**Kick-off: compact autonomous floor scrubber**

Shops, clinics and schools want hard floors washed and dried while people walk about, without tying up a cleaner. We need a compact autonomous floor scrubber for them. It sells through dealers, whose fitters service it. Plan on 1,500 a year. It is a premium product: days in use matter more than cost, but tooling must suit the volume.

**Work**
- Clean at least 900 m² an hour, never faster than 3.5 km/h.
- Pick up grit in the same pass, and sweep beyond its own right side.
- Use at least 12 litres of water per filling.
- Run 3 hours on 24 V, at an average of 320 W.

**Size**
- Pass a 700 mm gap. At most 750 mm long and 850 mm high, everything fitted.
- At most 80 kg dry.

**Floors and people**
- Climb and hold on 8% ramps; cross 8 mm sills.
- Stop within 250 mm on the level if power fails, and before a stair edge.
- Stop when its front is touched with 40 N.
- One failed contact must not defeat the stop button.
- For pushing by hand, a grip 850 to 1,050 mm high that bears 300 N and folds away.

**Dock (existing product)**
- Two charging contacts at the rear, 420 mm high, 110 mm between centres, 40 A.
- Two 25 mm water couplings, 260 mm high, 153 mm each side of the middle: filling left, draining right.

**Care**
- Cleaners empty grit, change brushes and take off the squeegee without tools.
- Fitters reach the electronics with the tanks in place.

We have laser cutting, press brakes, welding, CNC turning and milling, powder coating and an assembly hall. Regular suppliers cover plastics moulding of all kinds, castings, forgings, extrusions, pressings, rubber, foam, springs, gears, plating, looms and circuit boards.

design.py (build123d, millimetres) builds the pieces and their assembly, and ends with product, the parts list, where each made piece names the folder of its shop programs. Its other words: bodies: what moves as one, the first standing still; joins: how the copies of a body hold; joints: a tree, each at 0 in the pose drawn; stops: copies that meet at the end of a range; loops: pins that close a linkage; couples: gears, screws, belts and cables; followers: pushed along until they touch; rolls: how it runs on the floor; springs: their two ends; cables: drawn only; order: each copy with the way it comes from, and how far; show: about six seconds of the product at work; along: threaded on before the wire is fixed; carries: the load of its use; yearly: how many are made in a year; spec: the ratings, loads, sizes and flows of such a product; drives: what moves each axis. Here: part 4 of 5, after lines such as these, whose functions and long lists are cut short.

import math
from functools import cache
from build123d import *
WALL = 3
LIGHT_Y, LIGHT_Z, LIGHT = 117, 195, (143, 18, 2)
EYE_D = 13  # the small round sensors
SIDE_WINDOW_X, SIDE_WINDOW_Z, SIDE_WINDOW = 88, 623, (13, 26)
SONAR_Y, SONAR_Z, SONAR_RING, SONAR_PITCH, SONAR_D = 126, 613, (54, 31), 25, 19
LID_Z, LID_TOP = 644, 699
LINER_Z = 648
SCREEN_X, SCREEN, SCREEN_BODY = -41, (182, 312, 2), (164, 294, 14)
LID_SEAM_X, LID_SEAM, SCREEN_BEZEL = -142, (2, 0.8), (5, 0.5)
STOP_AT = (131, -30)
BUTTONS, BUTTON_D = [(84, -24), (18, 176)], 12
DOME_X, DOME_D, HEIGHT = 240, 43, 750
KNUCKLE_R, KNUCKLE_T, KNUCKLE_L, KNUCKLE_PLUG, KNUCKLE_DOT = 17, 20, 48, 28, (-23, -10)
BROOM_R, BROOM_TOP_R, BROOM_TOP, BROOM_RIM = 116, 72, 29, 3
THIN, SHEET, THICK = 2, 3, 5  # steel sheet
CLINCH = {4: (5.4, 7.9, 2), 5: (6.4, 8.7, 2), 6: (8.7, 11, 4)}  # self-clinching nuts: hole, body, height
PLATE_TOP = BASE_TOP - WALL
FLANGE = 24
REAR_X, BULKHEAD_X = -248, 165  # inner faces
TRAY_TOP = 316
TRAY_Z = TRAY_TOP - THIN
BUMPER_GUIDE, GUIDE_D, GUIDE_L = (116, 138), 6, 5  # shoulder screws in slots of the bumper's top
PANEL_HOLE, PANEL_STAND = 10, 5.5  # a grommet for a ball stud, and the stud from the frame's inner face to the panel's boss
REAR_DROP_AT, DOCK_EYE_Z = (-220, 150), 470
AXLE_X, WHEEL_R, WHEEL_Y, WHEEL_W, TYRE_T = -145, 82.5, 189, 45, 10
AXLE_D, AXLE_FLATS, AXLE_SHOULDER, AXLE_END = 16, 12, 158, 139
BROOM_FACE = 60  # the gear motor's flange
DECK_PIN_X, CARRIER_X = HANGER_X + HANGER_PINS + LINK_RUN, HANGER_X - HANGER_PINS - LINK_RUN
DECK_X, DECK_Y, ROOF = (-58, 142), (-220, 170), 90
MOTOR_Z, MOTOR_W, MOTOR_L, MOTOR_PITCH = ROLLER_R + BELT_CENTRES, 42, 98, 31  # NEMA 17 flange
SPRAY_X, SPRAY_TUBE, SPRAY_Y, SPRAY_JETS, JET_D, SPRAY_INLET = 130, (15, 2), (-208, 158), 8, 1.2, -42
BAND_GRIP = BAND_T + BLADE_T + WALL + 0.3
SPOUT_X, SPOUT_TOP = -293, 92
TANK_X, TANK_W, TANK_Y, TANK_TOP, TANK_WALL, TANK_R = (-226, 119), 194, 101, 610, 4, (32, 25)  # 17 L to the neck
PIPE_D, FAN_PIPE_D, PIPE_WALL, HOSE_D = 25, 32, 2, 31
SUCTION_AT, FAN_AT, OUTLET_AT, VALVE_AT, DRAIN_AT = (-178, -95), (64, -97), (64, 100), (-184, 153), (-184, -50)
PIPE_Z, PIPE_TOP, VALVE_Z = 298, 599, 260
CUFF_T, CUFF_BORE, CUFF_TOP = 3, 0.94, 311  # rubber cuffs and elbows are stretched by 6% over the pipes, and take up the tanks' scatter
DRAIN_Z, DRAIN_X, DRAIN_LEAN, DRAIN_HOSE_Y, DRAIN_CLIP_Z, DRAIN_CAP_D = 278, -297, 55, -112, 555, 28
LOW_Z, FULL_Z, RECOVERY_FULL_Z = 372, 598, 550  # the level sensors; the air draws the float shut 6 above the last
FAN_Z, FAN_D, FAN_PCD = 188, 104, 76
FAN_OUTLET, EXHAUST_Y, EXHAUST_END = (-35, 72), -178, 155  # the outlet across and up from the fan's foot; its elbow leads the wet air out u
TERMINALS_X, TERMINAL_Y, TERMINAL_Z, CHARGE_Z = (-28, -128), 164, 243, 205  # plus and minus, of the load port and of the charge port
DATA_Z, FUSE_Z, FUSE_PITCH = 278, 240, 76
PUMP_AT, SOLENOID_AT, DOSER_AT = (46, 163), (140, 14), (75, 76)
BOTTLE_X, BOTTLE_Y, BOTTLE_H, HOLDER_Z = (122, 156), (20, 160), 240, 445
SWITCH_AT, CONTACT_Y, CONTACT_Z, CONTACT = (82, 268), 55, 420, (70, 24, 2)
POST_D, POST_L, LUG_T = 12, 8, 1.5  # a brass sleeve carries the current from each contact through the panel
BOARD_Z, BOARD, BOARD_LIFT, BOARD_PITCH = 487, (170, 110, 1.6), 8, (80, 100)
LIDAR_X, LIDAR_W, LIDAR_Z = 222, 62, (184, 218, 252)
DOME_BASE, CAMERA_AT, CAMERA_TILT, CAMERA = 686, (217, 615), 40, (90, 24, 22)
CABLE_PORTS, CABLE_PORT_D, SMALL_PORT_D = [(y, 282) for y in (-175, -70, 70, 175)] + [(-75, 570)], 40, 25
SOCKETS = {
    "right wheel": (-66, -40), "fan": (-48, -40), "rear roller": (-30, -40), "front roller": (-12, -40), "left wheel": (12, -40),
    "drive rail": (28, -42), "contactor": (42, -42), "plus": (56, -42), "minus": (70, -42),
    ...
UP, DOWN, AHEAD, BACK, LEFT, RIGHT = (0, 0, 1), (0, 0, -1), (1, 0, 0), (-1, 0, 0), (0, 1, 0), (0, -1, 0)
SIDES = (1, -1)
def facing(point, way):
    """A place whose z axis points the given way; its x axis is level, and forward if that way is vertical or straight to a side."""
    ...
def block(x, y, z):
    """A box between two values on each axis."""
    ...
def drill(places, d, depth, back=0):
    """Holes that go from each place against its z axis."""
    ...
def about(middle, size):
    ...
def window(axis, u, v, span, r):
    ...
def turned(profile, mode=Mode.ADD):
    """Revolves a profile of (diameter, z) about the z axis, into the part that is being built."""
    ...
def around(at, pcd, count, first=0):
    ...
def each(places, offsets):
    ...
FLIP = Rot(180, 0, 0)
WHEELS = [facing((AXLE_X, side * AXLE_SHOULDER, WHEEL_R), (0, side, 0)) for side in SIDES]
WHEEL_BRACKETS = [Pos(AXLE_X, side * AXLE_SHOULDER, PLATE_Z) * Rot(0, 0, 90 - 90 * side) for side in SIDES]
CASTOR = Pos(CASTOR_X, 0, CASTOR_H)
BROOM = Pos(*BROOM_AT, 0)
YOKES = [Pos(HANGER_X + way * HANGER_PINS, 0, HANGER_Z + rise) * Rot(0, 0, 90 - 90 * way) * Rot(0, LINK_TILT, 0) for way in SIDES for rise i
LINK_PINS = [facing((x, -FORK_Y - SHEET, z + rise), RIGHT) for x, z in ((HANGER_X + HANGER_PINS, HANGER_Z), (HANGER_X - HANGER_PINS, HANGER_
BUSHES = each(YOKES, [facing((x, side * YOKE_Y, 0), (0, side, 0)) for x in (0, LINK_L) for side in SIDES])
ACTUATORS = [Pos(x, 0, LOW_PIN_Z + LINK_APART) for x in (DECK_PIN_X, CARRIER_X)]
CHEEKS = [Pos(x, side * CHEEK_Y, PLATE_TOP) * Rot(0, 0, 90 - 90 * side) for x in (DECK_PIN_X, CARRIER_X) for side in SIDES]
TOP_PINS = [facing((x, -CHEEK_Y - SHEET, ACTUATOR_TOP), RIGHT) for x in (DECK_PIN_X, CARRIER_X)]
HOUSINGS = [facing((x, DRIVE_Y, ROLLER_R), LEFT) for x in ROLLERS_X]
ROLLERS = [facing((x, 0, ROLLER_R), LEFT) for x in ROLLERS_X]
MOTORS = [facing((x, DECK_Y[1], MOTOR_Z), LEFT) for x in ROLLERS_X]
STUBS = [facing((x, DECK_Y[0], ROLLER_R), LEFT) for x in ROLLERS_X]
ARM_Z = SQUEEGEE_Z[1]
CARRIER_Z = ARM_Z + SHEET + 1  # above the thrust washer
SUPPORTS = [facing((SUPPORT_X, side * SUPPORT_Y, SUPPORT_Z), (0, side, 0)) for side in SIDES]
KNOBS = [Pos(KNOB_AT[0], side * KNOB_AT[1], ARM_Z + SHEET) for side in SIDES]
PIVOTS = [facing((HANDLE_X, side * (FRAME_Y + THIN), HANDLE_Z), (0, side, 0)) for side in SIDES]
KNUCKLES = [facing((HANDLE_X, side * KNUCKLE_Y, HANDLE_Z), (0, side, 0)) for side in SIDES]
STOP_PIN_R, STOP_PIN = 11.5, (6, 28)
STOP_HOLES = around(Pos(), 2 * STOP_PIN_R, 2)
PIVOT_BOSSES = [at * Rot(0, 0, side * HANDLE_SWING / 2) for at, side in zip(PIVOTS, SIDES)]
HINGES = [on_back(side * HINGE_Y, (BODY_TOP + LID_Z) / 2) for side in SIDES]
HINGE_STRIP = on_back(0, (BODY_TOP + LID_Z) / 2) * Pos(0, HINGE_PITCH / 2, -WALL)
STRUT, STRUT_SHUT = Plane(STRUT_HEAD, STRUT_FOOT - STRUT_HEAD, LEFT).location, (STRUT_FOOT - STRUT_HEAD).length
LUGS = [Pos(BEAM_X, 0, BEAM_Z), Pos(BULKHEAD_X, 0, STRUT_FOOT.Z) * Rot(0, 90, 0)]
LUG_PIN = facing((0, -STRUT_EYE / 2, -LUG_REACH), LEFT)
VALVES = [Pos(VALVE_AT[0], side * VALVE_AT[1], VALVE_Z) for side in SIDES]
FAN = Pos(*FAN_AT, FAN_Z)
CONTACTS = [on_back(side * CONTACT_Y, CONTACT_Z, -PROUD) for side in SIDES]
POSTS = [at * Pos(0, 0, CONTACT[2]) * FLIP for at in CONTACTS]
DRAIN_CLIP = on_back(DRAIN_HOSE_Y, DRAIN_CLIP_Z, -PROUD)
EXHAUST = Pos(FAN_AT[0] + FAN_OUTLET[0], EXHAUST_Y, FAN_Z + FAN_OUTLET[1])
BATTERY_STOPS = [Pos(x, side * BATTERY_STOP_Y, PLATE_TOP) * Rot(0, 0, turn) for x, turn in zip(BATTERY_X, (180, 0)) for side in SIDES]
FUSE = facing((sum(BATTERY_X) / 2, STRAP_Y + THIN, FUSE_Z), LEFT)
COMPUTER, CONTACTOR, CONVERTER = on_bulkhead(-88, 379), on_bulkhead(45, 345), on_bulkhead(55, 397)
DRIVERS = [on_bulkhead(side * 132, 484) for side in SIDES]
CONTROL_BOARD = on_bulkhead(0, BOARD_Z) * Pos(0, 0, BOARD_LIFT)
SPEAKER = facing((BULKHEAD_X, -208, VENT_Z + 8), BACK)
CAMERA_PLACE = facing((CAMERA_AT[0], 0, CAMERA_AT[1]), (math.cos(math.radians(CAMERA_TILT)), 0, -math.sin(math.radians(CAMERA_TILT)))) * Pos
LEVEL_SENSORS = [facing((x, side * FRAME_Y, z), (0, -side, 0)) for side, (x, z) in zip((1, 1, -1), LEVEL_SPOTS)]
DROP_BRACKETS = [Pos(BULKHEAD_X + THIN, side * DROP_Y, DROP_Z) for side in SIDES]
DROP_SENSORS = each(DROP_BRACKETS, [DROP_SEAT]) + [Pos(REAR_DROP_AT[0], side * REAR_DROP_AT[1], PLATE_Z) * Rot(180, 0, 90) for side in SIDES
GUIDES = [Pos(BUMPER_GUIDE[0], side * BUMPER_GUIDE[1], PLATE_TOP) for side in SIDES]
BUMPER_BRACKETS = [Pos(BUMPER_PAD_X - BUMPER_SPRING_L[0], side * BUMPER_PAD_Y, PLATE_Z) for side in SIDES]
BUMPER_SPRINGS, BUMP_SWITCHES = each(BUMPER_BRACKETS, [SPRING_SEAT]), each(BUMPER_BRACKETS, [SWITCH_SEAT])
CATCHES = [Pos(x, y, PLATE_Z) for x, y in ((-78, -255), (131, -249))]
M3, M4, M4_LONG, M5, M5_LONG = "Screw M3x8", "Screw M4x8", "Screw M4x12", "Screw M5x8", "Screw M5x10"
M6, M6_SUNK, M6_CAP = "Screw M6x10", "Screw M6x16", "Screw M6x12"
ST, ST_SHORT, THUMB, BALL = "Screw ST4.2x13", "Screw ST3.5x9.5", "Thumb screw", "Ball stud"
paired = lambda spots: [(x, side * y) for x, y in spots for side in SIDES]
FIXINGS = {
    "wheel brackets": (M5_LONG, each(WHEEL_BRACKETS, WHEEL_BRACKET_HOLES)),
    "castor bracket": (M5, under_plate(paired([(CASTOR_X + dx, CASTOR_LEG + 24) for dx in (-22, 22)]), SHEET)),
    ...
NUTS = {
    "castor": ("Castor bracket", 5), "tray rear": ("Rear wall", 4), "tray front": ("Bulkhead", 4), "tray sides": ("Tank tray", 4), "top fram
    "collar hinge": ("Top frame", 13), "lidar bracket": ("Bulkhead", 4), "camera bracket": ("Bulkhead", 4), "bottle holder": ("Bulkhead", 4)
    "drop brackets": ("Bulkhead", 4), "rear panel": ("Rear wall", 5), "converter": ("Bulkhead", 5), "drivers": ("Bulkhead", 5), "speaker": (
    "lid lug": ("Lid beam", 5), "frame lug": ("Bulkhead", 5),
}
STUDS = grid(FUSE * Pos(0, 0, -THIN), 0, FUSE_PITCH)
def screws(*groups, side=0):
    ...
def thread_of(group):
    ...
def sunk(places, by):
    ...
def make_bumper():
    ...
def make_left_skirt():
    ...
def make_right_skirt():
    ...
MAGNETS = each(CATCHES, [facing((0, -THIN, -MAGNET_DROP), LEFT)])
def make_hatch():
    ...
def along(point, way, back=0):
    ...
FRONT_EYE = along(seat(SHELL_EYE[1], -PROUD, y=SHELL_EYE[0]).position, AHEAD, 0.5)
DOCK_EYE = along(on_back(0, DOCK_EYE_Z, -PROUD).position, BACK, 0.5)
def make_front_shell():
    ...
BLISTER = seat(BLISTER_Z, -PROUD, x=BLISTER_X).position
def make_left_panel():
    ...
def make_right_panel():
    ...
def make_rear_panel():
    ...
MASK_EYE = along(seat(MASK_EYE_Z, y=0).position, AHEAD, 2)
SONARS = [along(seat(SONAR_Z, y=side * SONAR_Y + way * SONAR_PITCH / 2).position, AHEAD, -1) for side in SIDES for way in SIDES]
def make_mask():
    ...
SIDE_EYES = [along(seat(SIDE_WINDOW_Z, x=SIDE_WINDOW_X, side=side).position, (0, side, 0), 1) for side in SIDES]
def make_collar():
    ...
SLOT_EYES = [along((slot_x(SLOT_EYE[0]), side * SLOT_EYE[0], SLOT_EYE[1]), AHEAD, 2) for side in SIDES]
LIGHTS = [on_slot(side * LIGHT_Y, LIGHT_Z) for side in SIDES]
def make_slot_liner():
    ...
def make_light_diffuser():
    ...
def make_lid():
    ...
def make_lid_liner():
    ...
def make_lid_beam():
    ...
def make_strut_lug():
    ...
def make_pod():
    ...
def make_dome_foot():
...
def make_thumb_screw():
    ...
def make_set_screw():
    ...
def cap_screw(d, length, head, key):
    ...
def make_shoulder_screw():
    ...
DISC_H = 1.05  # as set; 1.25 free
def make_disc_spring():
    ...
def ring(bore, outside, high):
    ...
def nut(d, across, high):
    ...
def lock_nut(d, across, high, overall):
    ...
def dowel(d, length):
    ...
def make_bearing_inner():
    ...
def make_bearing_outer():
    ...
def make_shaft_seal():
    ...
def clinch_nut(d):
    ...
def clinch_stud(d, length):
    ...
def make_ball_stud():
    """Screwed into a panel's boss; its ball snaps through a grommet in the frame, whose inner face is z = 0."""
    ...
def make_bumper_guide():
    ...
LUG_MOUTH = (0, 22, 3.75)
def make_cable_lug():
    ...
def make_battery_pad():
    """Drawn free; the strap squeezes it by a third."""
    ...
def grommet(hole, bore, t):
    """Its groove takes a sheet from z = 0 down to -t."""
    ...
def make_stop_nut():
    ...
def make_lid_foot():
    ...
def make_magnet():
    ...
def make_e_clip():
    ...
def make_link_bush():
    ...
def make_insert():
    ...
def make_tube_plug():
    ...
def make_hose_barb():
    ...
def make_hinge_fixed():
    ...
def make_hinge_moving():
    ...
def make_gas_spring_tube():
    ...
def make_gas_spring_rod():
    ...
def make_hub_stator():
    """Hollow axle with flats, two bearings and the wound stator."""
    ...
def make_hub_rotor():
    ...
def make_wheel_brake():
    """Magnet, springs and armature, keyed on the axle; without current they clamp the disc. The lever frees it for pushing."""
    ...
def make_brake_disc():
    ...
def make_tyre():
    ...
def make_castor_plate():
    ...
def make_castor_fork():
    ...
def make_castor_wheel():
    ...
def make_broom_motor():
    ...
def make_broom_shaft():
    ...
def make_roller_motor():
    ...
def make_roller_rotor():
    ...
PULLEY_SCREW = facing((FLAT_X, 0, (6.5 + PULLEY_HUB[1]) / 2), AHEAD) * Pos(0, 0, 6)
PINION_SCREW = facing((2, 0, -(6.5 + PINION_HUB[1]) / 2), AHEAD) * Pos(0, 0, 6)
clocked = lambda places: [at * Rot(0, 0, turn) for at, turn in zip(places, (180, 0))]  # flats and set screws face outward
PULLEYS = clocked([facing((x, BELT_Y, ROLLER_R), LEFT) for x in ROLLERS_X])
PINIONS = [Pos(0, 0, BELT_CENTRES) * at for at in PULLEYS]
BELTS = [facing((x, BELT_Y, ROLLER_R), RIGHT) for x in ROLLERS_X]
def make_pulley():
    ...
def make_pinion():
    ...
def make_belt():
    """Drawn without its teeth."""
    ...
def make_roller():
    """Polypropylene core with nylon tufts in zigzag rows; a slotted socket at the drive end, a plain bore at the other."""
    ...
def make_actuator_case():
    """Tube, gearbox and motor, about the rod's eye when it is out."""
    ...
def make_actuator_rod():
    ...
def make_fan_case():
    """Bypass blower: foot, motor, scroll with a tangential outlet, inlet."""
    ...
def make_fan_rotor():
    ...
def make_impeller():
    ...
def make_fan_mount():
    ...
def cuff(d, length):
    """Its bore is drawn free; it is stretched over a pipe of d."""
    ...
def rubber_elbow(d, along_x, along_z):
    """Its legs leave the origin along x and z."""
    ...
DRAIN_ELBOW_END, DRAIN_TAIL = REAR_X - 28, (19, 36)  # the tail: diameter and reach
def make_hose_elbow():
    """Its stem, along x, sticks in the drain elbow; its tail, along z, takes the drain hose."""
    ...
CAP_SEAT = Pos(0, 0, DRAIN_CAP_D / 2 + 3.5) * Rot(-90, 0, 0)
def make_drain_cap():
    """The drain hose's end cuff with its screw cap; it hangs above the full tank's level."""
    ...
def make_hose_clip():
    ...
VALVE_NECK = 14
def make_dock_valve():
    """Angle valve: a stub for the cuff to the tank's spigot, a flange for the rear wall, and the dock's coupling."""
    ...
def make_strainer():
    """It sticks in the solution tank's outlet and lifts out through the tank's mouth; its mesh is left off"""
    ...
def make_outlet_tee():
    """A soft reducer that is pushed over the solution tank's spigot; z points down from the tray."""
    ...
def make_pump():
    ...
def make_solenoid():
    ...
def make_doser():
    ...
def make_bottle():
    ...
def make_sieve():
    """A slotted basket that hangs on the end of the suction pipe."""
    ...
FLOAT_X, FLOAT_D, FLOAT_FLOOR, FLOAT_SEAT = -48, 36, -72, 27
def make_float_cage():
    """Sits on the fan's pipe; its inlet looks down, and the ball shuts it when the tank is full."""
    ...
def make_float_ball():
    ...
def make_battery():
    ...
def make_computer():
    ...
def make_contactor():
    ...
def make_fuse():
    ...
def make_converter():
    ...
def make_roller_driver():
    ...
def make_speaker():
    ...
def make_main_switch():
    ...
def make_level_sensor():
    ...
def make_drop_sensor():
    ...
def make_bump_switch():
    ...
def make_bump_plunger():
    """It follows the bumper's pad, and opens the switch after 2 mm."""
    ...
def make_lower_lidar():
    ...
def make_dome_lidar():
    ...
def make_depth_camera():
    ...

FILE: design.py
def eye(d, length, lens):
    """A round sensor whose face lies on z = 0, with a sunken lens."""
    with BuildPart() as sensor:
        turned([(0, -length), (d, -length), (d, -0.5), (d - 1, 0), (lens, 0), (lens, -0.8), (0, -0.8)])
    return sensor.part


def make_side_camera():
    with BuildPart() as camera:
        add(window("z", about(0, SIDE_WINDOW[0] - 0.2), about(0, SIDE_WINDOW[1] - 0.2), (-8, 0), SIDE_WINDOW[0] / 2 - 0.1))
        drill([Pos()], 7, 0.8)
    return camera.part


def make_light_bar():
    with BuildPart() as bar:
        add(window("z", about(0, LIGHT[0] + 10), about(0, LIGHT[1] + 4), (-WALL - 5, -WALL), 3))
    return bar.part


def make_screen():
    with BuildPart() as screen:
        add([window("z", about(SCREEN_X, SCREEN[0]), about(0, SCREEN[1]), (LID_TOP - SCREEN[2], LID_TOP), 5.5), window("z", about(SCREEN_X, SCREEN_BODY[0]), about(0, SCREEN_BODY[1]), (LID_TOP - SCREEN_BODY[2], LID_TOP - 1), 3)])
        add(window("z", about(SCREEN_X, SCREEN[0] - 2 * SCREEN_BEZEL[0]), about(0, SCREEN[1] - 2 * SCREEN_BEZEL[0]), (LID_TOP - SCREEN_BEZEL[1], LID_TOP), 2), mode=Mode.SUBTRACT)
    return screen.part


def make_button():
    with BuildPart() as button:
        turned([(0, -22), (BUTTON_D, -22), (BUTTON_D, 0), (BUTTON_D + 3, 0), (BUTTON_D + 1, 1.5), (9, 1.5), (9, 2.5), (0, 2.5)])
    return button.part


def make_stop_body():
    with BuildPart() as part:
        turned([(0, -24), (22, -24), (22, 0), (32, 0), (32, 3), (28, 3), (28, 13), (25, 15), (14.1, 15), (14.1, -12), (0, -12)])
        add(block((-7, 7), (-7, 7), (-44, -24)))
    return part.part


def make_stop_head():
    with BuildPart() as head:
        turned([(0, -7), (14, -7), (14, 20), (22, 21), (31, 27), (31, 29), (24, 32), (0, 32.5)])
    return head.part


# ---------------------------------------------------------------- where the copies stand
def of_kind(kind):
    return [at for name, places in FIXINGS.values() if name == kind for at in places]


def raised(places, by):
    return sunk(places, -by)


def copies(places, piece):
    return [at * piece for at in places]


def nut_seats(d):
    """The self-clinching nuts of one size: the piece that has each, and its place."""
    frame_at = lambda at: "Rear wall" if at.position.X < REAR_X + FLANGE else "Left frame" if at.position.Y > 0 else "Right frame"
    return [(frame_at(at) if piece == "frames" else piece, at * Pos(0, 0, -depth) * FLIP) for group, (piece, depth) in NUTS.items() if thread_of(group) == d for at in screws(group)]


TANKS = [Pos(0, side * TANK_Y, 0) for side in SIDES]
SPIGOTS = [Pos(x, y, PIPE_Z) for x, y in (OUTLET_AT, VALVE_AT, (VALVE_AT[0], -VALVE_AT[1]), DRAIN_AT)]
HOSE_ELBOW = Pos(DRAIN_X, DRAIN_AT[1], DRAIN_Z) * Rot(DRAIN_LEAN, 0, 0)
CABLE_LUGS = raised(POSTS, CONTACT[2] + POST_L)
SPINDLE_BEARINGS = each(HOUSINGS, [Pos(0, 0, z) for z in BEARINGS_Z])
ALL_BEARINGS = SPINDLE_BEARINGS + raised(STUBS, STUB_PROFILE[4][1])
CLIPS = [at * Pos(0, 0, z + 0.05) for pins, grip in ((LINK_PINS, LINK_GRIP), (TOP_PINS, TOP_GRIP)) for at in pins for z in (CLIP_PLAY, -grip - CLIP_PLAY - CLIP_GROOVE[1])]
SET_SCREWS = each(PULLEYS, [PULLEY_SCREW]) + each(PINIONS, [PINION_SCREW]) + [BROOM * Pos(0, 0, BROOM_TOP) * BROOM_SET_SCREW]
SWING_PIN = Pos(CARRIER_X, 0, ARM_Z)
SPRAY_ENDS = [facing((SPRAY_X, y, ROOF + SPRAY_TUBE[0] / 2), way) for y, way in zip(SPRAY_Y, (RIGHT, LEFT))]
BLISTERS = [along((BLISTER.X, side * BLISTER.Y, BLISTER.Z), (0, side, 0), -6.5) for side in SIDES]
STOP = Pos(*STOP_AT, LID_TOP)
BUTTON_PLACES = [Pos(*at, LID_TOP) for at in BUTTONS]
LID_FEET = [Pos(x, y, LINER_Z) for x, y in paired([(80, 214)])]
FLOAT_CAGE = Pos(*FAN_AT, PIPE_TOP)
STRUT_PINS = each(LUGS, [LUG_PIN])
LOCK_NUTS = each(sunk(SUPPORTS + screws("swing stop") + STRUT_PINS, SHEET), [FLIP])
PIVOT_WASHERS, PIVOT_WASHER_T = raised(KNUCKLES, KNUCKLE_T - KNUCKLE_RECESS[1]), 1.6
# Inside each side frame a lock nut sets three disc springs to 800 N: friction then holds five times the handle's weight.
DISC_STACKS = each(sunk(PIVOTS, THIN), [FLIP])
DISCS = [Pos(), Pos(0, 0, 2 * DISC_H) * FLIP, Pos(0, 0, 2 * DISC_H)]


# ---------------------------------------------------------------- leads and hoses
def point(at):
    return [round(v, 3) for v in (at.position if isinstance(at, Location) else at)]


def at_unit(place, *offset):
    return tuple(point(place * Pos(*offset)))


def plug(name):
    return at_unit(CONTROL_BOARD, *SOCKETS[name], BOARD[2] + 1)


def on(name, *corners):
    """Corners of a lead that move with another body than the frame."""
    return [(name, corner) for corner in corners]


def over_hinge(y):
    """A slack loop between the tanks' necks, which pays out as the lid opens."""
    return [(-238, y, 618), (-165, y, 618), *on("lid", (-165, y, 642), (-215, y, 642), (-215, y, 666))]


def lead(d, finish, *corners):
    """Straight runs between corners, joined by bends of three diameters."""
    bodies = [c[0] if isinstance(c[0], str) else "frame" for c in corners]
    spots = [Vector(c[1] if isinstance(c[0], str) else c) for c in corners]
    ways = [(b - a).normalized() for a, b in zip(spots, spots[1:])]
    through = [(bodies[0], spots[0], ways[0])]
    for name, spot, before, after in zip(bodies[1:], spots[1:], ways, ways[1:]):
        cut = 3 * d * math.tan(math.radians(before.get_angle(after)) / 2)
        through += [(name, spot - before * cut, before), (name, spot + after * cut, after)]
    through.append((bodies[-1], spots[-1], ways[-1]))
    kept = through[:1] + [b for a, b in zip(through, through[1:]) if (b[1] - a[1]).dot(b[2]) > 1.5 or b is through[-1]]
    return {"d": d, "finish": finish, "through": [[name, point(spot), point(way)] for name, spot, way in kept]}


RED, BLUE, SHEATH, SIGNAL, HOSE = "#b8323a rubber", "#1f3f8f rubber", "black rubber", "#77797d rubber", "#cfd8dc rubber"


# Rails: the battery gives 24 V through the 60 A fuse beside its plus pole and the main switch to the control board (live rail, 10 mm2).
#   Drive rail, 24 V 30 A, through the contactor, which closes only when the board has pre-charged the rail through 47 ohms, with a blade fuse
#   for each branch: wheels (10 A each, drivers built in, CAN; each brake takes 0.5 A from its wheel's branch through the board's switch),
#   roller drivers (10 A each, PWM and tacho), vacuum motor (10 A, driver built in); on the board's own switches (7.5 A fuse) pump,
#   solenoid and doser (0.9 A together, a PTC each), and on its three H-bridges the broom and the lift actuators (limited to 2 A each).
#   Live rail, 10 A fuse: dock valves and stop circuit (PTCs), contactor coil, the board's 5 V 0.5 A and 3.3 V, and the converter, whose 12 V 8 A
#   feeds the computer; the computer feeds lidars (Ethernet), cameras and screen (USB) and the speaker. The battery's BMS is on the board's CAN.
#   The small sensors (5 V) and the light bars (24 V) hang in chains on the board's RS-485 bus; the bumper switches are an NC loop.
#   Stop, two channels: one NC contact feeds the contactor's coil and the pre-charge, the other the enable inputs of both wheel drivers;
#   the board reads both. Without the drive rail the brakes' springs close.
#   The charging contacts go to the battery's own charge port (40 A, fused in the pack), which its BMS keeps dead until the dock is confirmed.
# Hoses are pushed over barbs and spigots; they are drawn solid and without their clips, and leads without their plugs and ties
CABLES = [
    lead(HOSE_D, "#45464a rubber", ("squeegee", (SPOUT_X, 0, SPOUT_TOP - 14)), ("squeegee", (SPOUT_X, 0, 154)), (*SUCTION_AT, 246), (*SUCTION_AT, PIPE_Z + 12)),  # suction hose
    lead(7, HOSE, ("deck", (SPRAY_X, SPRAY_INLET, ROOF + 22)), (SPRAY_X, SPRAY_INLET, 250), (SOLENOID_AT[0], SOLENOID_AT[1] - 13, 250), (SOLENOID_AT[0], SOLENOID_AT[1] - 13, PLATE_TOP + 28)),  # solenoid valve to spray bar
    lead(4, SHEATH, at_unit(CONVERTER, -31, 0, 14), at_unit(COMPUTER, 64, 18, 14)),  # 12 V to the computer
    lead(3, SIGNAL, at_unit(SONARS[0], -SONAR_D / 2, 0, -7), at_unit(SONARS[1], SONAR_D / 2, 0, -10)),  # left pair of ultrasonic sensors
    lead(3, SIGNAL, at_unit(SONARS[2], -SONAR_D / 2, 0, -10), at_unit(SONARS[3], SONAR_D / 2, 0, -7)),  # right pair
    lead(3, SIGNAL, *on("lid", at_unit(BUTTON_PLACES[1], 6, 0, -18), (BUTTONS[0][0], BUTTONS[1][1], LID_TOP - 18), at_unit(BUTTON_PLACES[0], 0, 6, -18))),  # second push button
    lead(7, HOSE, (PUMP_AT[0] + 30, PUMP_AT[1] + 10, PLATE_TOP + 48), (76, 172, 254), (140, 172, 254), (140, 28, 254), (SOLENOID_AT[0], SOLENOID_AT[1] + 13, PLATE_TOP + 28)),  # pump to solenoid valve
    lead(7, HOSE, (*OUTLET_AT, TRAY_Z - 62), (64, 100, 210), (120, 100, 210), (120, 100, 254), (76, 100, 254), (76, 152, 254), (PUMP_AT[0] + 30, PUMP_AT[1] - 10, PLATE_TOP + 48)),  # solution tank to pump
    lead(4, HOSE, (DOSER_AT[0] - 9, DOSER_AT[1], PLATE_TOP + 66), (66, 76, 278), (40, 76, 278), (40, 140, 278), (64, 140, 278), (OUTLET_AT[0], OUTLET_AT[1] + 22, TRAY_Z - 36)),  # dosing pump to outlet tee
    lead(4, HOSE, (sum(BOTTLE_X) / 2, BOTTLE_Y[0] + 30, TRAY_TOP + BOTTLE_H + 18), (138, 50, 594), (138, -4, 594), (138, -4, 306), (84, -4, 306), (84, 76, 306), (DOSER_AT[0] + 9, DOSER_AT[1], PLATE_TOP + 66)),  # detergent to dosing pump
    lead(PIPE_D, "#45464a rubber", at_unit(HOSE_ELBOW, 0, 0, 18), (DRAIN_X, DRAIN_HOSE_Y, DRAIN_Z + (DRAIN_AT[1] - DRAIN_HOSE_Y) / math.tan(math.radians(DRAIN_LEAN))), at_unit(DRAIN_CLIP * CAP_SEAT, 0, 0, 0)),  # drain hose
    lead(7, RED, (TERMINALS_X[0], TERMINAL_Y, TERMINAL_Z), (TERMINALS_X[0], 210, TERMINAL_Z), at_unit(FUSE, 0, -20, 55), at_unit(FUSE, 0, -20, 20)),  # battery plus to fuse
    lead(7, RED, at_unit(FUSE, 0, 20, 20), at_unit(FUSE, 0, 20, 45), (-162.5, 200, 222), (-162.5, 82, 256), (REAR_X + 34, SWITCH_AT[0], SWITCH_AT[1] - 12)),  # fuse to main switch
    lead(7, RED, (REAR_X + 34, SWITCH_AT[0], SWITCH_AT[1] + 12), (-162.5, 82, 280), (-162.5, 168, 291), (226, 168, 290), (226, 124, 340), (226, 124, 444), (226, 56, 444), plug("plus")),  # main switch to board
    lead(7, RED, plug("contactor"), (238, 42, 444), (238, 42, 412), (238, 56, 398), (238, 56, 356), at_unit(CONTACTOR, 10, 10, 36)),  # board to contactor
    lead(7, RED, plug("drive rail"), (240, 28, 444), (240, 28, 415), (240, 36, 403), (240, 36, 356), at_unit(CONTACTOR, -10, 10, 36)),  # contactor to drive rail
    lead(7, BLUE, plug("minus"), (212, 70, 444), (212, 70, 292), (104, 70, 292), (104, 202, 305), (-128, 202, 305), (-128, 202, TERMINAL_Z), (TERMINALS_X[1], TERMINAL_Y, TERMINAL_Z)),  # battery minus
    lead(3, SIGNAL, plug("battery"), (204, -76, 511), (204, 176, 511), (204, 176, DATA_Z), (TERMINALS_X[0], 176, DATA_Z), (TERMINALS_X[0], TERMINAL_Y - 6, DATA_Z)),  # battery's CAN
    lead(7, RED, (TERMINALS_X[0], TERMINAL_Y, CHARGE_Z), (-28, 214, CHARGE_Z), (-232, 214, 214), (-261, 185, 216), (-261, CONTACT_Y, 216), at_unit(CABLE_LUGS[0], *LUG_MOUTH)),  # charge, plus
    lead(7, BLUE, (TERMINALS_X[1], TERMINAL_Y, CHARGE_Z), (-128, 198, CHARGE_Z), (-261, 198, 198), (-261, 44, 198), (-261, 44, 325), (-261, -CONTACT_Y, 325), at_unit(CABLE_LUGS[1], *LUG_MOUTH)),  # charge, minus
    lead(5, SHEATH, plug("front roller"), (210, -12, 448), (210, -12, 546), (178, -12, 546), (178, 132, 546), at_unit(DRIVERS[0], 0, 37, 10)),  # front roller's driver
    lead(5, SHEATH, plug("rear roller"), (212, -30, 448), (212, -132, 448), (212, -132, 542), (178, -132, 542), at_unit(DRIVERS[1], 0, 37, 10)),  # rear roller's driver
    lead(4, SIGNAL, at_unit(COMPUTER, -64, 24, 14), (182, -202, 404), (182, -202, 540), (146, -202, 540), (112, -202, 574), (-238, -202, 574), (-238, -4, 574), *over_hinge(-3), *on("lid", (-190, -4, 666), (-184, -4, 670), (-118, -4, 670), (-104, -4, 668), (-42, -4, 668), (-42, -40, 668), (SCREEN_X, -40, LID_TOP - SCREEN_BODY[2]))),  # touchscreen
    lead(4, SIGNAL, at_unit(COMPUTER, -64, 36, 14), (182, -180, 416), (182, -180, 464), (182, -176, 470), (182, -176, 546), (182, -202, 546), (149, -202, 546), (115, -202, 580), (-238, -202, 580), (-238, -8, 580), *over_hinge(-9), *on("lid", (-180, -9, 666), (-166, -9, 676), (-146, 0, 676), (182, 0, 676), (182, 0, 702), (DOME_X - 31, 0, DOME_BASE + 16))),  # dome lidar
    lead(3, SIGNAL, at_unit(COMPUTER, 44, 50, 38), (206, -44, 442), (206, -25, 442), (224, -23, 442), (224, 0, 442), at_unit(MASK_EYE, 0, -7.5, -13)),  # front camera
    lead(7, SHEATH, plug("left wheel"), (212, 12, 448), (212, 12, 286), (212, 60, 286), (155, 60, 286), (141, 36, 286), (104, 36, 286), (104, 36, 160), (104, 61, 160), (104, 69, 162), (104, 98, 162), (34, 98, 162), (22, 92, 162), (-146, 92, 162), (-146, 92, 82), (AXLE_X, AXLE_END + 3, WHEEL_R)),  # left wheel
    lead(7, SHEATH, plug("right wheel"), (214, -66, 448), (214, -66, 288), (162, -66, 288), (148, -40, 288), (108, -40, 288), (108, -40, 160), (60, -40, 160), (60, -92, 160), (-146, -92, 160), (-146, -92, 82), (AXLE_X, -AXLE_END - 3, WHEEL_R)),  # right wheel
    lead(6, SHEATH, plug("fan"), (214, -48, 448), (214, -48, 288), (214, -168, 288), (64, -168, 288), (64, -168, 220), at_unit(FAN, 0, -33, 32)),  # vacuum motor
    lead(4, SHEATH, plug("broom"), (218, -72, 480), (218, -72, 292), (140, -72, 292), (140, -45, 292), (140, -45, 156), (140, -174.5, 152), (208, -174.5, 140), at_unit(BROOM * Rot(0, 0, 45), 0, 17.5, BROOM_FACE + 80)),  # broom motor
    lead(4, SHEATH, plug("deck lift"), (220, -56, 480), (220, -58, 280), (160, -58, 280), (160, -58, 210), (160, 42, 210), (70, 42, 210), ("deck actuator", at_unit(ACTUATORS[0], 35, 16, 80))),  # deck actuator
    lead(4, SHEATH, plug("squeegee lift"), (202, -40, 480), (202, -40, 456), (202, 76, 456), (202, 76, 274), (160, 76, 274), (160, 160, 274), (24, 160, 274), (-8, 160, 302), (-163, 160, 302), (-163, 44, 302), (-180, 44, 210), ("squeegee actuator", at_unit(ACTUATORS[1], 35, 16, 80))),  # squeegee actuator
    lead(4, SHEATH, plug("pump"), (216, -24, 480), (216, 0, 480), (216, 0, 274), (216, 164, 274), (-10, 164, 274), (-10, 164, 194), (PUMP_AT[0] - 40, PUMP_AT[1], PLATE_TOP + 21)),  # solution pump
    lead(3, SHEATH, plug("solenoid"), (206, -10, 480), (206, 22, 480), (206, 22, 278), (206, 56, 278), (118, 56, 278), (118, 14, 278), (118, 14, 212), (SOLENOID_AT[0] - 8, SOLENOID_AT[1], PLATE_TOP + 40)),  # solenoid valve
    lead(3, SHEATH, plug("doser"), (200, 4, 480), (200, 4, 460), (200, 82, 460), (200, 82, 288), (48, 82, 288), (48, 82, 274), (48, 76, 266), (48, 76, 196), (DOSER_AT[0] - 14, DOSER_AT[1], PLATE_TOP + 22)),  # dosing pump
    lead(6, SHEATH, at_unit(DRIVERS[0], 26, -20, 10), (178, 182, 464), (178, 182, 288), (132, 182, 288), (132, 112, 288), (132, 112, 235), (98, 112, 233), ("deck", (98, 112, MOTOR_Z + MOTOR_W / 2))),  # front roller motor
    lead(6, SHEATH, at_unit(DRIVERS[1], -26, -20, 10), (178, -167, 464), (176, -173, 464), (176, -194, 464), (176, -194, 441), (176, -188, 431), (176, -188, 270), (176, -68, 270), (124, -68, 270), (124, 26, 270), (30, 26, 270), (30, 112, 270), ("deck", (30, 112, MOTOR_Z + MOTOR_W / 2))),  # rear roller motor
    lead(5, SHEATH, plug("converter"), (214, 70, 480), (214, 108, 480), (214, 108, 396), (182, 108, 396), at_unit(CONVERTER, 31, 0, 14)),  # converter
    lead(3, SHEATH, plug("coil"), (218, 54, 480), (218, 54, 446), (218, 44, 440), (218, 44, 310), (198, 44, 310), at_unit(CONTACTOR, 0, -22, 30)),  # contactor coil
    lead(4, SHEATH, plug("fill valve"), (208, 40, 480), (208, 40, 456), (208, 186, 456), (208, 186, 284), (24, 186, 284), (-8, 186, 302), (-184, 186, 302), (-184, 186, 216), at_unit(VALVES[0], 0, 16, -44)),  # fill valve
    lead(4, SHEATH, plug("drain valve"), (202, 26, 480), (202, 26, 504), (202, -162, 504), (174, -162, 504), (174, -218, 504), (174, -218, 476), (-194, -218, 476), (-194, -218, 312), (-184, -218, 304), (-184, -218, 216), at_unit(VALVES[1], 0, -16, -44)),  # drain valve
    lead(3, SIGNAL, plug("computer"), (210, 14, 532), (210, 14, 444), (210, -5, 444), (198, -11, 444), (198, -34, 444), at_unit(COMPUTER, 54, 50, 32)),  # computer's CAN
    lead(4, SHEATH, plug("stop"), (202, -48, 532), (202, -64, 532), (202, -70, 528), (202, -134, 528), (176, -134, 528), (176, -206, 528), (-238, -206, 528), (-238, 4, 528), *over_hinge(3), *on("lid", (-190, 4, 666), (-184, 4, 670), (-114, 4, 670), (-98, 4, 664), (-50, 4, 664), (-50, -30, 664), at_unit(STOP, -7, 0, -35))),  # stop button
    lead(4, SIGNAL, plug("buttons"), (204, -32, 532), (204, -50, 532), (204, -58, 522), (204, -160, 522), (176, -160, 522), (176, -208, 522), (-238, -208, 522), (-238, 8, 522), *over_hinge(9), *on("lid", (-152, 8, 666), (-152, 58, 666), (-152, 64, 680), (-152, 176, 680), at_unit(BUTTON_PLACES[1], -6, 0, -18))),  # push buttons
    lead(4, SIGNAL, at_unit(COMPUTER, -10, 50, 34), (202, -98, 449), (214, -98, 457), (214, -98, 528), (214, -78, 532), (214, -78, 616), at_unit(CAMERA_PLACE, -45, 0, 8)),  # depth camera
    lead(4, SIGNAL, at_unit(COMPUTER, 54, -50, 30), (198, -34, 312), (222, -34, 312), (222, 0, 312), (LIDAR_X, 0, LIDAR_Z[2])),  # lower lidar
    lead(3, SIGNAL, at_unit(COMPUTER, -64, 12, 14), (182, -232, 392), (88, -232, 392), at_unit(SIDE_EYES[1], 0, -13, -5)),  # right side camera
    lead(3, SIGNAL, at_unit(COMPUTER, -20, 50, 34), (202, -108, 437), (194, -108, 443), (194, -108, 466), (194, 214, 466), (167, 214, 466), (165, 232, 466), (88, 232, 466), at_unit(SIDE_EYES[0], 0, 13, -5)),  # left side camera
    lead(4, SIGNAL, at_unit(COMPUTER, -64, -14, 14), (182, -161, 364), (182, -169, 372), (182, -234, 372), (126, -234, 372), (126, -176, 372), (150, -176, 372), at_unit(SPEAKER, -15, 0, 16)),  # speaker
    lead(3, SIGNAL, plug("mask bus"), (204, -16, 532), (204, -36, 532), (204, -36, 612), (180, -36, 612), (180, -138, 612), at_unit(SONARS[3], 0, 0, -14)),  # ultrasonic sensors
    lead(3, SIGNAL, at_unit(SONARS[2], 0, 0, -14), (191, -114, 612), (185, -114, 608), (172, -114, 608), (172, -39, 608), (172, -33, 612), (172, 114, 612), at_unit(SONARS[1], 0, 0, -14)),  # right to left ultrasonic sensors
    lead(3, SIGNAL, at_unit(SONARS[0], 0, 0, -14), (172, 138, 612), (172, 162, 612), (172, 162, 413), (172, 154, 407), (172, 154, 260), at_unit(FRONT_EYE, 0, 0, -14)),  # front range sensor
    lead(3, SIGNAL, at_unit(LEVEL_SENSORS[0], -9, 0, 11), (-238, 211, LOW_Z), (-238, 211, DOCK_EYE_Z), (-238, 0, DOCK_EYE_Z), at_unit(DOCK_EYE, 0, 0, -14)),  # dock sensor
    lead(3, SIGNAL, plug("right bus"), (200, -66, 532), (200, -66, 572), (160, -66, 572), (160, -212, 572), (160, -212, RECOVERY_FULL_Z), at_unit(LEVEL_SENSORS[2], 9, 0, 11)),  # recovery tank's level sensor
    lead(3, SIGNAL, at_unit(LEVEL_SENSORS[2], -9, 0, 11), (-40, -212, RECOVERY_FULL_Z), (-40, -212, 528), (-40, -234, 528), at_unit(BLISTERS[1], 4, 0, -13)),  # right wall sensor
    lead(3, SIGNAL, plug("left bus"), (200, 64, 532), (200, 64, 510), (200, 154, 510), (190, 160, 510), (190, 212, 510), (158, 212, 510), (158, 212, 372), at_unit(LEVEL_SENSORS[0], 9, 0, 11)),  # solution tank's level sensors
    lead(3, SIGNAL, at_unit(LEVEL_SENSORS[0], 0, 18, 11), (-14, 212, 404), (-50, 212, 404), at_unit(LEVEL_SENSORS[1], 0, -18, 11)),  # low to high level sensor
    lead(3, SIGNAL, at_unit(LEVEL_SENSORS[1], -9, 0, 11), (-72, 212, 598), (-72, 212, 528), (-72, 234, 528), at_unit(BLISTERS[0], 4, 0, -13)),  # left wall sensor
    lead(4, SIGNAL, plug("lights"), (202, 48, 532), (202, 98, 532), (174, 98, 532), (174, 98, 284), (174, 74, 284), (134, 74, 284), (134, 74, 200), at_unit(LIGHTS[0], -45, 4, -8)),  # left light bar
    lead(4, SIGNAL, at_unit(LIGHTS[0], -58, 4, -8), (128, 62, 200), (128, -62, 200), at_unit(LIGHTS[1], 58, 4, -8)),  # right light bar
    lead(3, SIGNAL, at_unit(LIGHTS[0], 35, 4, -8), (92, 144, 200), (92, 144, 224), (62, 144, 224), (62, 216, 224), at_unit(SLOT_EYES[0], 0, 0, -14)),  # left corner sensor

    lead(3, SIGNAL, at_unit(LIGHTS[1], -55, 4, -8), (62, -162, 200), (62, -216, 200), (62, -216, 224), at_unit(SLOT_EYES[1], 0, 0, -14)),  # right corner sensor
    lead(3, SIGNAL, plug("floor bus"), (214, 32, 532), (214, 64, 532), (214, 64, 266), at_unit(DROP_SENSORS[0], 40, -4, 9), at_unit(DROP_SENSORS[0], 12, -4, 9)),  # left front drop sensor
    lead(3, SIGNAL, at_unit(DROP_SENSORS[0], 12, 4, 9), at_unit(DROP_SENSORS[1], -12, 4, 9)),  # right front drop sensor
    lead(3, SIGNAL, at_unit(DROP_SENSORS[1], -12, -4, 9), at_unit(DROP_SENSORS[1], -29, -4, 9), (182, -182, 276), (150, -182, 276), (130, -206, 276), (-205, -206, 276), (-205, -206, 190), (-205, -108, 190), (-205, -108, 159), (-216, -124, 159), at_unit(DROP_SENSORS[3], -12, -4, 9)),  # right rear drop sensor
    lead(3, SIGNAL, at_unit(DROP_SENSORS[3], -12, 4, 9), (-224, -110, 159), (-239, -80, 163), (-239, 80, 163), (-224, 110, 159), at_unit(DROP_SENSORS[2], 12, 4, 9)),  # left rear drop sensor
    lead(3, SIGNAL, plug("bumper"), (222, 76, 511), (222, -68, 511), (222, -68, 276), (134, -68, 276), (134, -49, 276), (134, -49, 146), (134, -108, 146), (228, -108, 146), at_unit(BUMP_SWITCHES[1], 10, 4, 8)),  # right bumper switch
    lead(3, SIGNAL, at_unit(BUMP_SWITCHES[1], 10, -4, 8), (228, -108, 138), (160, -108, 138), (160, 180, 138), (228, 180, 138), at_unit(BUMP_SWITCHES[0], 10, -4, 8)),  # left bumper switch
]


# ---------------------------------------------------------------- the assembly
if __name__ == "__main__":
    assembly = Compound(children=[
        make_base_plate(),  # Base plate-1
        make_left_frame(),  # Left frame-1
        make_right_frame(),  # Right frame-1
        make_rear_wall(),  # Rear wall-1
        make_bulkhead(),  # Bulkhead-1
        make_tank_tray(),  # Tank tray-1
        make_top_frame(),  # Top frame-1
        make_battery_strap(),  # Battery strap-1
        make_battery_pad(),  # Battery pad-1
        *copies(BATTERY_STOPS, make_battery_stop()),  # Battery stop
        make_bottle_holder(),  # Bottle holder-1
        make_lidar_bracket(),  # Lidar bracket-1
        make_camera_bracket(),  # Camera bracket-1
        *copies(CATCHES, make_hatch_catch()),  # Hatch catch
        *copies(DROP_BRACKETS, make_drop_bracket()),  # Drop bracket
        make_bumper(),  # Bumper-1
        *copies(GUIDES, make_bumper_guide()),  # Bumper guide
        *copies(raised(GUIDES, GUIDE_L - 1.6), ring(6.4, 12, 1.6)),  # Washer M6
        *copies(BUMPER_BRACKETS, make_bumper_bracket()),  # Bumper bracket
        *copies(BUMPER_SPRINGS, make_bumper_spring()),  # Bumper spring
        make_left_skirt(),  # Left skirt-1
        make_right_skirt(),  # Right skirt-1
        make_hatch(),  # Hatch-1
        *copies(sunk(MAGNETS, 3), make_magnet()),  # Magnet
        make_front_shell(),  # Front shell-1
        make_left_panel(),  # Left panel-1
        make_right_panel(),  # Right panel-1
        make_rear_panel(),  # Rear panel-1
        make_mask(),  # Mask-1
        make_collar(),  # Collar-1
        make_slot_liner(),  # Slot liner-1
        *copies(LIGHTS, make_light_diffuser()),  # Light diffuser
        *copies(LIGHTS, make_light_bar()),  # Light bar
        make_lid(),  # Lid-1
        make_lid_liner(),  # Lid liner-1
        *copies(LID_FEET, make_lid_foot()),  # Lid foot
        make_pod(),  # Pod-1
        make_dome_foot(),  # Dome foot-1
        make_dome_lidar(),  # Dome lidar-1
        make_screen(),  # Touchscreen-1
        STOP * make_stop_body(),  # Stop button-1
        STOP * make_stop_head(),  # Stop button head-1
        STOP * Pos(0, 0, -WALL - 4) * make_stop_nut(),  # Stop button nut-1
        *copies(BUTTON_PLACES, make_button()),  # Push button
        *copies(sunk(BUTTON_PLACES, WALL + 6), nut(12, 18, 6)),  # Button nut
        *copies(HINGES, make_hinge_fixed()),  # Hinge fixed leaf
        *copies(HINGES, make_hinge_moving()),  # Hinge lid leaf
        HINGE_STRIP * make_hinge_strip(),  # Hinge strip-1
        make_lid_beam(),  # Lid beam-1
        *copies(LUGS, make_strut_lug()),  # Strut lug
        *copies(STRUT_PINS, make_shoulder_screw()),  # Strut pin
        STRUT * make_gas_spring_tube(),  # Gas spring-1
        STRUT * make_gas_spring_rod(),  # Gas spring rod-1
        make_handle(),  # Handle-1
        KNUCKLES[0] * make_left_knuckle(),  # Left knuckle-1
        KNUCKLES[1] * make_right_knuckle(),  # Right knuckle-1
        *copies(raised(KNUCKLES, KNUCKLE_T), make_pivot_cap()),  # Pivot cap
        *copies(PIVOT_BOSSES, make_pivot_boss()),  # Pivot boss
        *copies(raised(PIVOT_BOSSES, PIVOT_L), make_friction_washer()),  # Friction washer
        *copies(PIVOT_WASHERS, ring(8.4, 16, PIVOT_WASHER_T)),  # Washer M8
        *copies(raised(PIVOT_WASHERS, PIVOT_WASHER_T), cap_screw(8, 50, 13, 6)),  # Handle pivot
        *copies(each(DISC_STACKS, DISCS), make_disc_spring()),  # Disc spring
        *copies(raised(DISC_STACKS, len(DISCS) * DISC_H), lock_nut(8, 13, 6.8, 9.2)),  # Lock nut M8
        *copies(LOCK_NUTS, lock_nut(6, 10, 5.2, 7)),  # Lock nut M6
        *copies(each(PIVOT_BOSSES, sunk(STOP_HOLES, THIN + 1)), dowel(*STOP_PIN)),  # Stop pin
        *copies(WHEEL_BRACKETS, make_wheel_bracket()),  # Wheel bracket
        *copies(WHEELS, make_hub_stator()),  # Hub motor stator
        *copies(WHEELS, make_hub_rotor()),  # Hub motor rotor
        *copies(WHEELS, make_tyre()),  # Tyre
        *copies(WHEELS, make_wheel_brake()),  # Wheel brake
        *copies(WHEELS, make_brake_disc()),  # Brake disc
        *copies(sunk(WHEELS, THICK + 8), nut(AXLE_D, 24, 8)),  # Axle nut
        make_castor_bracket(),  # Castor bracket-1
        CASTOR * make_castor_plate(),  # Castor plate-1
        CASTOR * make_castor_fork(),  # Castor fork-1
        CASTOR * make_castor_wheel(),  # Castor wheel-1
        make_broom_bracket(),  # Broom bracket-1
        BROOM * Pos(0, 0, BROOM_FACE) * make_broom_motor(),  # Broom motor-1
        BROOM * Pos(0, 0, BROOM_FACE) * make_broom_shaft(),  # Broom motor shaft-1
        BROOM * Pos(0, 0, BROOM_TOP) * make_broom_hub(),  # Broom hub-1
        BROOM * make_side_broom(),  # Side broom-1
        make_hanger(),  # Hanger-1
        *copies(YOKES, make_yoke()),  # Yoke
        *copies(BUSHES, make_link_bush()),  # Link bush
        *copies(LINK_PINS, make_link_pin()),  # Link pin
        *copies(TOP_PINS, make_actuator_pin()),  # Actuator pin
        *copies(CLIPS, make_e_clip()),  # E-clip
        *copies(CHEEKS, make_cheek()),  # Cheek
        *copies(ACTUATORS, make_actuator_case()),  # Actuator
        *copies(ACTUATORS, make_actuator_rod()),  # Actuator rod
        make_deck_hood(),  # Deck hood-1
        make_deck_fork(),  # Deck fork-1
        make_drive_plate(),  # Drive plate-1
        make_idler_plate(),  # Idler plate-1
        *copies(HOPPER_RAILS, make_hopper_rail()),  # Hopper rail
        make_hopper(),  # Hopper-1
        make_spray_bar(),  # Spray bar-1
        *copies(SPRAY_ENDS, make_tube_plug()),  # Tube plug
        Pos(SPRAY_X, SPRAY_INLET, ROOF + SPRAY_TUBE[0]) * make_hose_barb(),  # Hose barb-1
        *copies(HOUSINGS, make_bearing_housing()),  # Bearing housing
        *copies(clocked(HOUSINGS), make_drive_shaft()),  # Drive shaft
        *copies(raised(HOUSINGS, HOUSING_END), make_shaft_seal()),  # Shaft seal
        *copies(each(HOUSINGS, sunk([CROSS_PIN], 24)), dowel(4, 24)),  # Cross pin
        *copies(ALL_BEARINGS, make_bearing_inner()),  # Bearing inner ring
        *copies(ALL_BEARINGS, make_bearing_outer()),  # Bearing outer ring
        *copies(STUBS, make_idler_stub()),  # Idler stub
        *copies(STUBS, make_idler_hub()),  # Idler hub
        *copies(ROLLERS, make_roller()),  # Roller brush
        *copies(MOTORS, make_roller_motor()),  # Roller motor
        *copies(clocked(MOTORS), make_roller_rotor()),  # Roller motor rotor
        *copies(PULLEYS, make_pulley()),  # Pulley
        *copies(PINIONS, make_pinion()),  # Pinion
        *copies(BELTS, make_belt()),  # Belt
        *copies(SET_SCREWS, make_set_screw()),  # Set screw
        make_belt_cover(),  # Belt cover-1
        make_carrier(),  # Carrier-1
        make_swing_arm(),  # Swing arm-1
        SWING_PIN * make_swing_pin(),  # Swing pin-1
        SWING_PIN * Pos(0, 0, SHEET) * ring(16.2, 38, 1),  # Thrust washer-1
        Pos(CARRIER_X, 0, CARRIER_Z + SHEET) * lock_nut(10, 16, 8.4, 11.4),  # Swing nut-1
        *copies(SUPPORTS, make_support_wheel()),  # Support wheel
        *copies(SUPPORTS, make_shoulder_screw()),  # Support axle
        make_squeegee_body(),  # Squeegee body-1
        *copies(sunk(KNOBS, SHEET), make_insert()),  # Insert
        *copies(KNOBS, make_squeegee_knob()),  # Squeegee knob
        make_front_blade(),  # Front blade-1
        make_rear_blade(),  # Rear blade-1
        make_front_band(),  # Front band-1
        make_rear_band(),  # Rear band-1
        TANKS[0] * make_solution_tank(),  # Solution tank-1
        TANKS[1] * make_recovery_tank(),  # Recovery tank-1
        *copies(TANKS, make_tank_gasket()),  # Tank gasket
        TANKS[0] * make_vented_cover(),  # Vented cover-1
        TANKS[1] * make_tank_cover(),  # Tank cover-1
        *copies(SPIGOTS, make_tank_spigot()),  # Tank spigot
        Pos(*SUCTION_AT, PIPE_Z) * make_suction_pipe(),  # Suction pipe-1
        Pos(*FAN_AT, PIPE_Z) * make_fan_pipe(),  # Fan pipe-1
        Pos(*SUCTION_AT, PIPE_TOP) * make_sieve(),  # Coarse sieve-1
        FLOAT_CAGE * make_float_cage(),  # Float cage-1
        FLOAT_CAGE * Pos(FLOAT_X, 0, FLOAT_FLOOR + FLOAT_D / 2) * make_float_ball(),  # Float ball-1
        FAN * make_fan_case(),  # Suction fan-1
        FAN * make_fan_rotor(),  # Suction fan rotor-1
        FAN * make_impeller(),  # Impeller-1
        *copies(around(facing((*FAN_AT, PLATE_TOP), DOWN), FAN_PCD, 3), FLIP * make_fan_mount()),  # Fan mount
        Pos(*FAN_AT, PIPE_Z - 16) * cuff(FAN_PIPE_D, 30),  # Fan cuff-1
        EXHAUST * Rot(180, 0, -90) * rubber_elbow(FAN_PIPE_D, 30, EXHAUST.position.Z - EXHAUST_END),  # Exhaust elbow-1
        *copies(VALVES, make_dock_valve()),  # Dock valve
        *copies(raised(VALVES, VALVE_NECK), cuff(PIPE_D, CUFF_TOP - VALVE_Z - VALVE_NECK)),  # Valve cuff
        Pos(*DRAIN_AT, DRAIN_Z) * Rot(0, 0, 180) * rubber_elbow(PIPE_D, DRAIN_AT[0] - DRAIN_ELBOW_END, CUFF_TOP - DRAIN_Z),  # Drain elbow-1
        HOSE_ELBOW * make_hose_elbow(),  # Hose elbow-1
        DRAIN_CLIP * make_hose_clip(),  # Hose clip-1
        DRAIN_CLIP * CAP_SEAT * make_drain_cap(),  # Drain cap-1
        Pos(*OUTLET_AT, TRAY_TOP + TANK_WALL) * make_strainer(),  # Water sieve-1
        facing((*OUTLET_AT, TRAY_Z), DOWN) * make_outlet_tee(),  # Outlet tee-1
        Pos(*PUMP_AT, PLATE_TOP) * Rot(0, 0, 90) * make_pump(),  # Solution pump-1
        Pos(*SOLENOID_AT, PLATE_TOP) * Rot(0, 0, 90) * make_solenoid(),  # Solenoid valve-1
        Pos(*DOSER_AT, PLATE_TOP) * make_doser(),  # Dosing pump-1
        make_bottle(),  # Detergent bottle-1
        make_battery(),  # Battery-1
        facing((REAR_X, *SWITCH_AT), BACK) * make_main_switch(),  # Main switch-1
        *copies(CONTACTS, make_charging_contact()),  # Charging contact
        *copies(raised(POSTS, CONTACT[2]), ring(6.4, POST_D, POST_L)),  # Contact sleeve
        *copies(CABLE_LUGS, make_cable_lug()),  # Cable lug
        *copies(raised(CABLE_LUGS, LUG_T), ring(6.4, 12, 0.5)),  # Spring washer M6
        *copies(raised(CABLE_LUGS, LUG_T + 0.5), nut(6, 10, 5.2)),  # Nut M6
        *copies(sunk(screws("contacts"), CONTACT[2] + WALL + 3.2) + raised(STUDS, THIN + 3) + [DRAIN_CLIP * Pos(0, 0, -WALL - 3.2)] + sunk(screws("front band", "rear band"), BAND_GRIP + 3.2), nut(4, 7, 3.2)),  # Nut M4
        COMPUTER * make_computer(),  # Navigation computer-1
        CONTACTOR * make_contactor(),  # Contactor-1
        FUSE * make_fuse(),  # Fuse-1
        CONVERTER * make_converter(),  # Converter-1
        *copies(DRIVERS, make_roller_driver()),  # Roller driver
        CONTROL_BOARD * make_control_board(),  # Control board-1
        *copies(sunk(screws("board"), BOARD[2] + BOARD_LIFT + THIN), ring(3, 4.2, BOARD_LIFT + THIN)),  # Standoff
        SPEAKER * make_speaker(),  # Speaker-1
        make_lower_lidar(),  # Lower lidar-1
        CAMERA_PLACE * make_depth_camera(),  # Depth camera-1
        MASK_EYE * eye(EYE_D + 2, 16, 9),  # Front camera-1
        *copies(SONARS, eye(SONAR_D, 14, 14)),  # Ultrasonic sensor
        *copies([*SLOT_EYES, FRONT_EYE, DOCK_EYE], eye(EYE_D, 14, 8)),  # Infrared sensor
        *copies(SIDE_EYES, make_side_camera()),  # Side camera
        *copies(BLISTERS, eye(8, 14, 5)),  # Wall sensor
        *copies(LEVEL_SENSORS, make_level_sensor()),  # Level sensor
        *copies(DROP_SENSORS, make_drop_sensor()),  # Drop sensor
        *copies(BUMP_SWITCHES, make_bump_switch()),  # Bumper switch
        *copies(BUMP_SWITCHES, make_bump_plunger()),  # Bumper switch plunger
        *copies(BULKHEAD_GROMMETS, grommet(CABLE_PORT_D, 32, THIN)),  # Bulkhead grommet
        *copies(PLATE_GROMMETS, grommet(SMALL_PORT_D, 19, THICK)),  # Plate grommet
        TRAY_GROMMET * grommet(SMALL_PORT_D, 19, THIN),  # Tray grommet-1
        *copies(of_kind(BALL), grommet(PANEL_HOLE, 6.2, THIN)),  # Panel grommet
        *copies(of_kind(BALL), make_ball_stud()),  # Ball stud
        *copies(STUDS, clinch_stud(4, 12)),  # Stud
        *copies(sunk(BUMPER_SPRINGS, SHEET) + POSTS, clinch_stud(6, 20)),  # Stud M6
        *copies([at for _, at in nut_seats(4)], clinch_nut(4)),  # Clinch nut M4
        *copies([at for _, at in nut_seats(5)], clinch_nut(5)),  # Clinch nut M5
        *copies([at for _, at in nut_seats(6)], clinch_nut(6)),  # Clinch nut M6
        *copies(of_kind(M3), make_screw_m3()),  # Screw M3x8
        *copies(of_kind(M4), make_screw_m4()),  # Screw M4x8
        *copies(of_kind(M4_LONG), make_screw_m4_long()),  # Screw M4x12
        *copies(of_kind(M5), make_screw_m5()),  # Screw M5x8
        *copies(of_kind(M5_LONG), make_screw_m5_long()),  # Screw M5x10
        *copies(of_kind(M6), make_screw_m6()),  # Screw M6x10
        *copies(of_kind(M6_CAP), cap_screw(6, 12, 10, 5)),  # Screw M6x12
        *copies(of_kind(M6_SUNK), make_screw_sunk()),  # Screw M6x16
        *copies(of_kind(ST), make_screw_st()),  # Screw ST4.2x13
        *copies(of_kind(ST_SHORT), make_screw_st_short()),  # Screw ST3.5x9.5
        *copies(of_kind(THUMB), make_thumb_screw()),  # Thumb screw
    ])


# ---------------------------------------------------------------- the product
COARSE = {3: 0.5, 4: 0.7, 5: 0.8, 6: 1, 10: 1.5}
STEEL, STAINLESS, ALLOY, ACETAL = "mild steel S235", "stainless steel 304", "aluminium 6061-T6", "acetal (POM)"
WHITE, GREY, DARK, BLACK, COATED = "#f1f1f4 plastic", "#8e8f93 plastic", "#4b4c4f plastic", "#2b2c2e plastic", "#2f3033 paint"


def threads(places, d, length, male=False, pitch=None):
    """Threads that run from each place against its z axis."""
    return [{"male": male, "d": d, "pitch": pitch or COARSE[d], "from": point(at), "to": point(at * Pos(0, 0, -length))} for at in places]


def made(material, finish, *names):
    return {name: {"folder": name.lower().replace(" ", "_"), "material": material, "finish": finish} for name in names}


def unit(name, material, finish, grams, **more):
    return {"bought": name, "material": material, "finish": finish, "grams": grams, **more}


def n(name, *numbers):
    return [f"{name}-{k}" for k in numbers or (1,)]


def one(*names):
    return [f"{name}-1" for name in names]


def two(*names):
    return [f"{name}-{k}" for name in names for k in (1, 2)]


def named(*groups):
    """The screws of these groups, each with its place."""
    found, count = {}, {}
    for group, (kind, places) in FIXINGS.items():
        for at in places:
            count[kind] = count.get(kind, 0) + 1
            if group in groups:
                found[f"{kind}-{count[kind]}"] = at
    return found


def clips(*pins):
    return n("E-clip", *[2 * k - end for k in pins for end in (1, 0)])


def nuts_of(piece):
    return {f"Clinch nut M{d}-{k}": at for d in CLINCH for k, (holder, at) in enumerate(nut_seats(d), 1) if holder == piece}


def put(names, way=None, travel=60, **more):
    step = {"put": one(names) if isinstance(names, str) and names[0] != "@" else [names] if isinstance(names, str) else names, **more}
    return {**step, "from": point(way), "travel": travel} if way else step


def by_way(places):
    ways = {}
    for name, at in places.items():
        ways.setdefault(tuple(point(Plane(at).z_dir)), []).append(name)
    return ways.items()


def fasten(*groups, side=0, travel=20):
    """Steps that drive these screws, one for each direction."""
    places = {name: at for name, at in named(*groups).items() if at.position.Y * side >= 0}
    return [put(names, way, travel) for way, names in by_way(places)]


def clinched(piece):
    """A sheet is laid down and gets its nuts."""
    return [put(piece), *[put(names, way, 12) for way, names in by_way(nuts_of(piece))]]


def from_inside(names, way):
    return put(names, path=[point(Vector(way) * 60), [0, 0, 330]])


def aside(name, steps, way=None, travel=60, **more):
    """A group that is built on the bench and then put in as one."""
    return [{"group": name, "steps": steps}, put("@" + name, way, travel, **more)]


def hinge(name, on, moves, at, axis, **more):
    return {"name": name, "type": "hinge", "on": on, "moves": moves, "at": point(at), "axis": point(axis), **more}


def slide(name, on, moves, at, axis, stroke, **more):
    return {"name": name, "type": "slide", "on": on, "moves": moves, "at": point(at), "axis": point(axis), "range": stroke, **more}


HUB_MOTOR = "hub motor 6.5 inch, 24 V 150 W brushless, 5 N m, with encoder, built-in CAN driver, spring-applied brake 8 N m 12 W with hand release, and non-marking tyre, IP65"
CASTOR_NAME = "swivel castor, top plate 60 x 60, 75 x 25 polyurethane, ball bearing, 75 kg"
BROOM_MOTOR = "sealed planetary gear motor 36 mm, IP65, 24 V, 200 rpm, 0.9 N m"
ROLLER_MOTOR = "sealed brushless motor 42 mm, IP65, 24 V 77 W, 0.25 N m, 3000 rpm, with Hall sensors"
ACTUATOR = "electric linear actuator 24 V, 300 N, 10 mm/s, stroke 35, self-locking, with end switches"
FAN_NAME = "brushless wet-duty bypass vacuum motor 24 V 150 W, 8 kPa, with a tangential outlet 32"
BUMP_SWITCH = "sealed plunger limit switch, NC, 2 mm to trip, 9 mm of travel"
STOP_NAME = "emergency stop button 22 mm, twist to release, 2 NC contacts"
HINGE_NAME = "die-cast hinge 60 x 60, 8 mm pin, for M6"
STRUT_NAME = "gas spring with eyes 6/15, stroke 160, length 430, 60 N, with a damped end stop"
FLOAT_NAME = "ball float shut-off with an open four-rib cage and an O-ring socket for a 32 mm vacuum pipe"

PIECES = {
    **made(STEEL, COATED, "Base plate", "Left frame", "Right frame", "Rear wall", "Bulkhead", "Tank tray", "Top frame", "Battery strap", "Bottle holder", "Lidar bracket", "Camera bracket", "Hatch catch",
           "Hinge strip", "Lid beam", "Strut lug", "Dome foot", "Wheel bracket", "Castor bracket", "Broom bracket", "Cheek", "Battery stop", "Bumper bracket", "Drop bracket"),
    **made(STAINLESS, "stainless steel", "Hanger", "Yoke", "Deck hood", "Deck fork", "Drive plate", "Idler plate", "Spray bar", "Carrier", "Hopper rail", "Bumper spring"),
    **made(STAINLESS, "#2b2c2e paint", "Swing arm", "Front band", "Rear band"),
    **made("stainless steel 303", "stainless steel", "Link pin", "Actuator pin", "Drive shaft", "Idler stub", "Swing pin"),
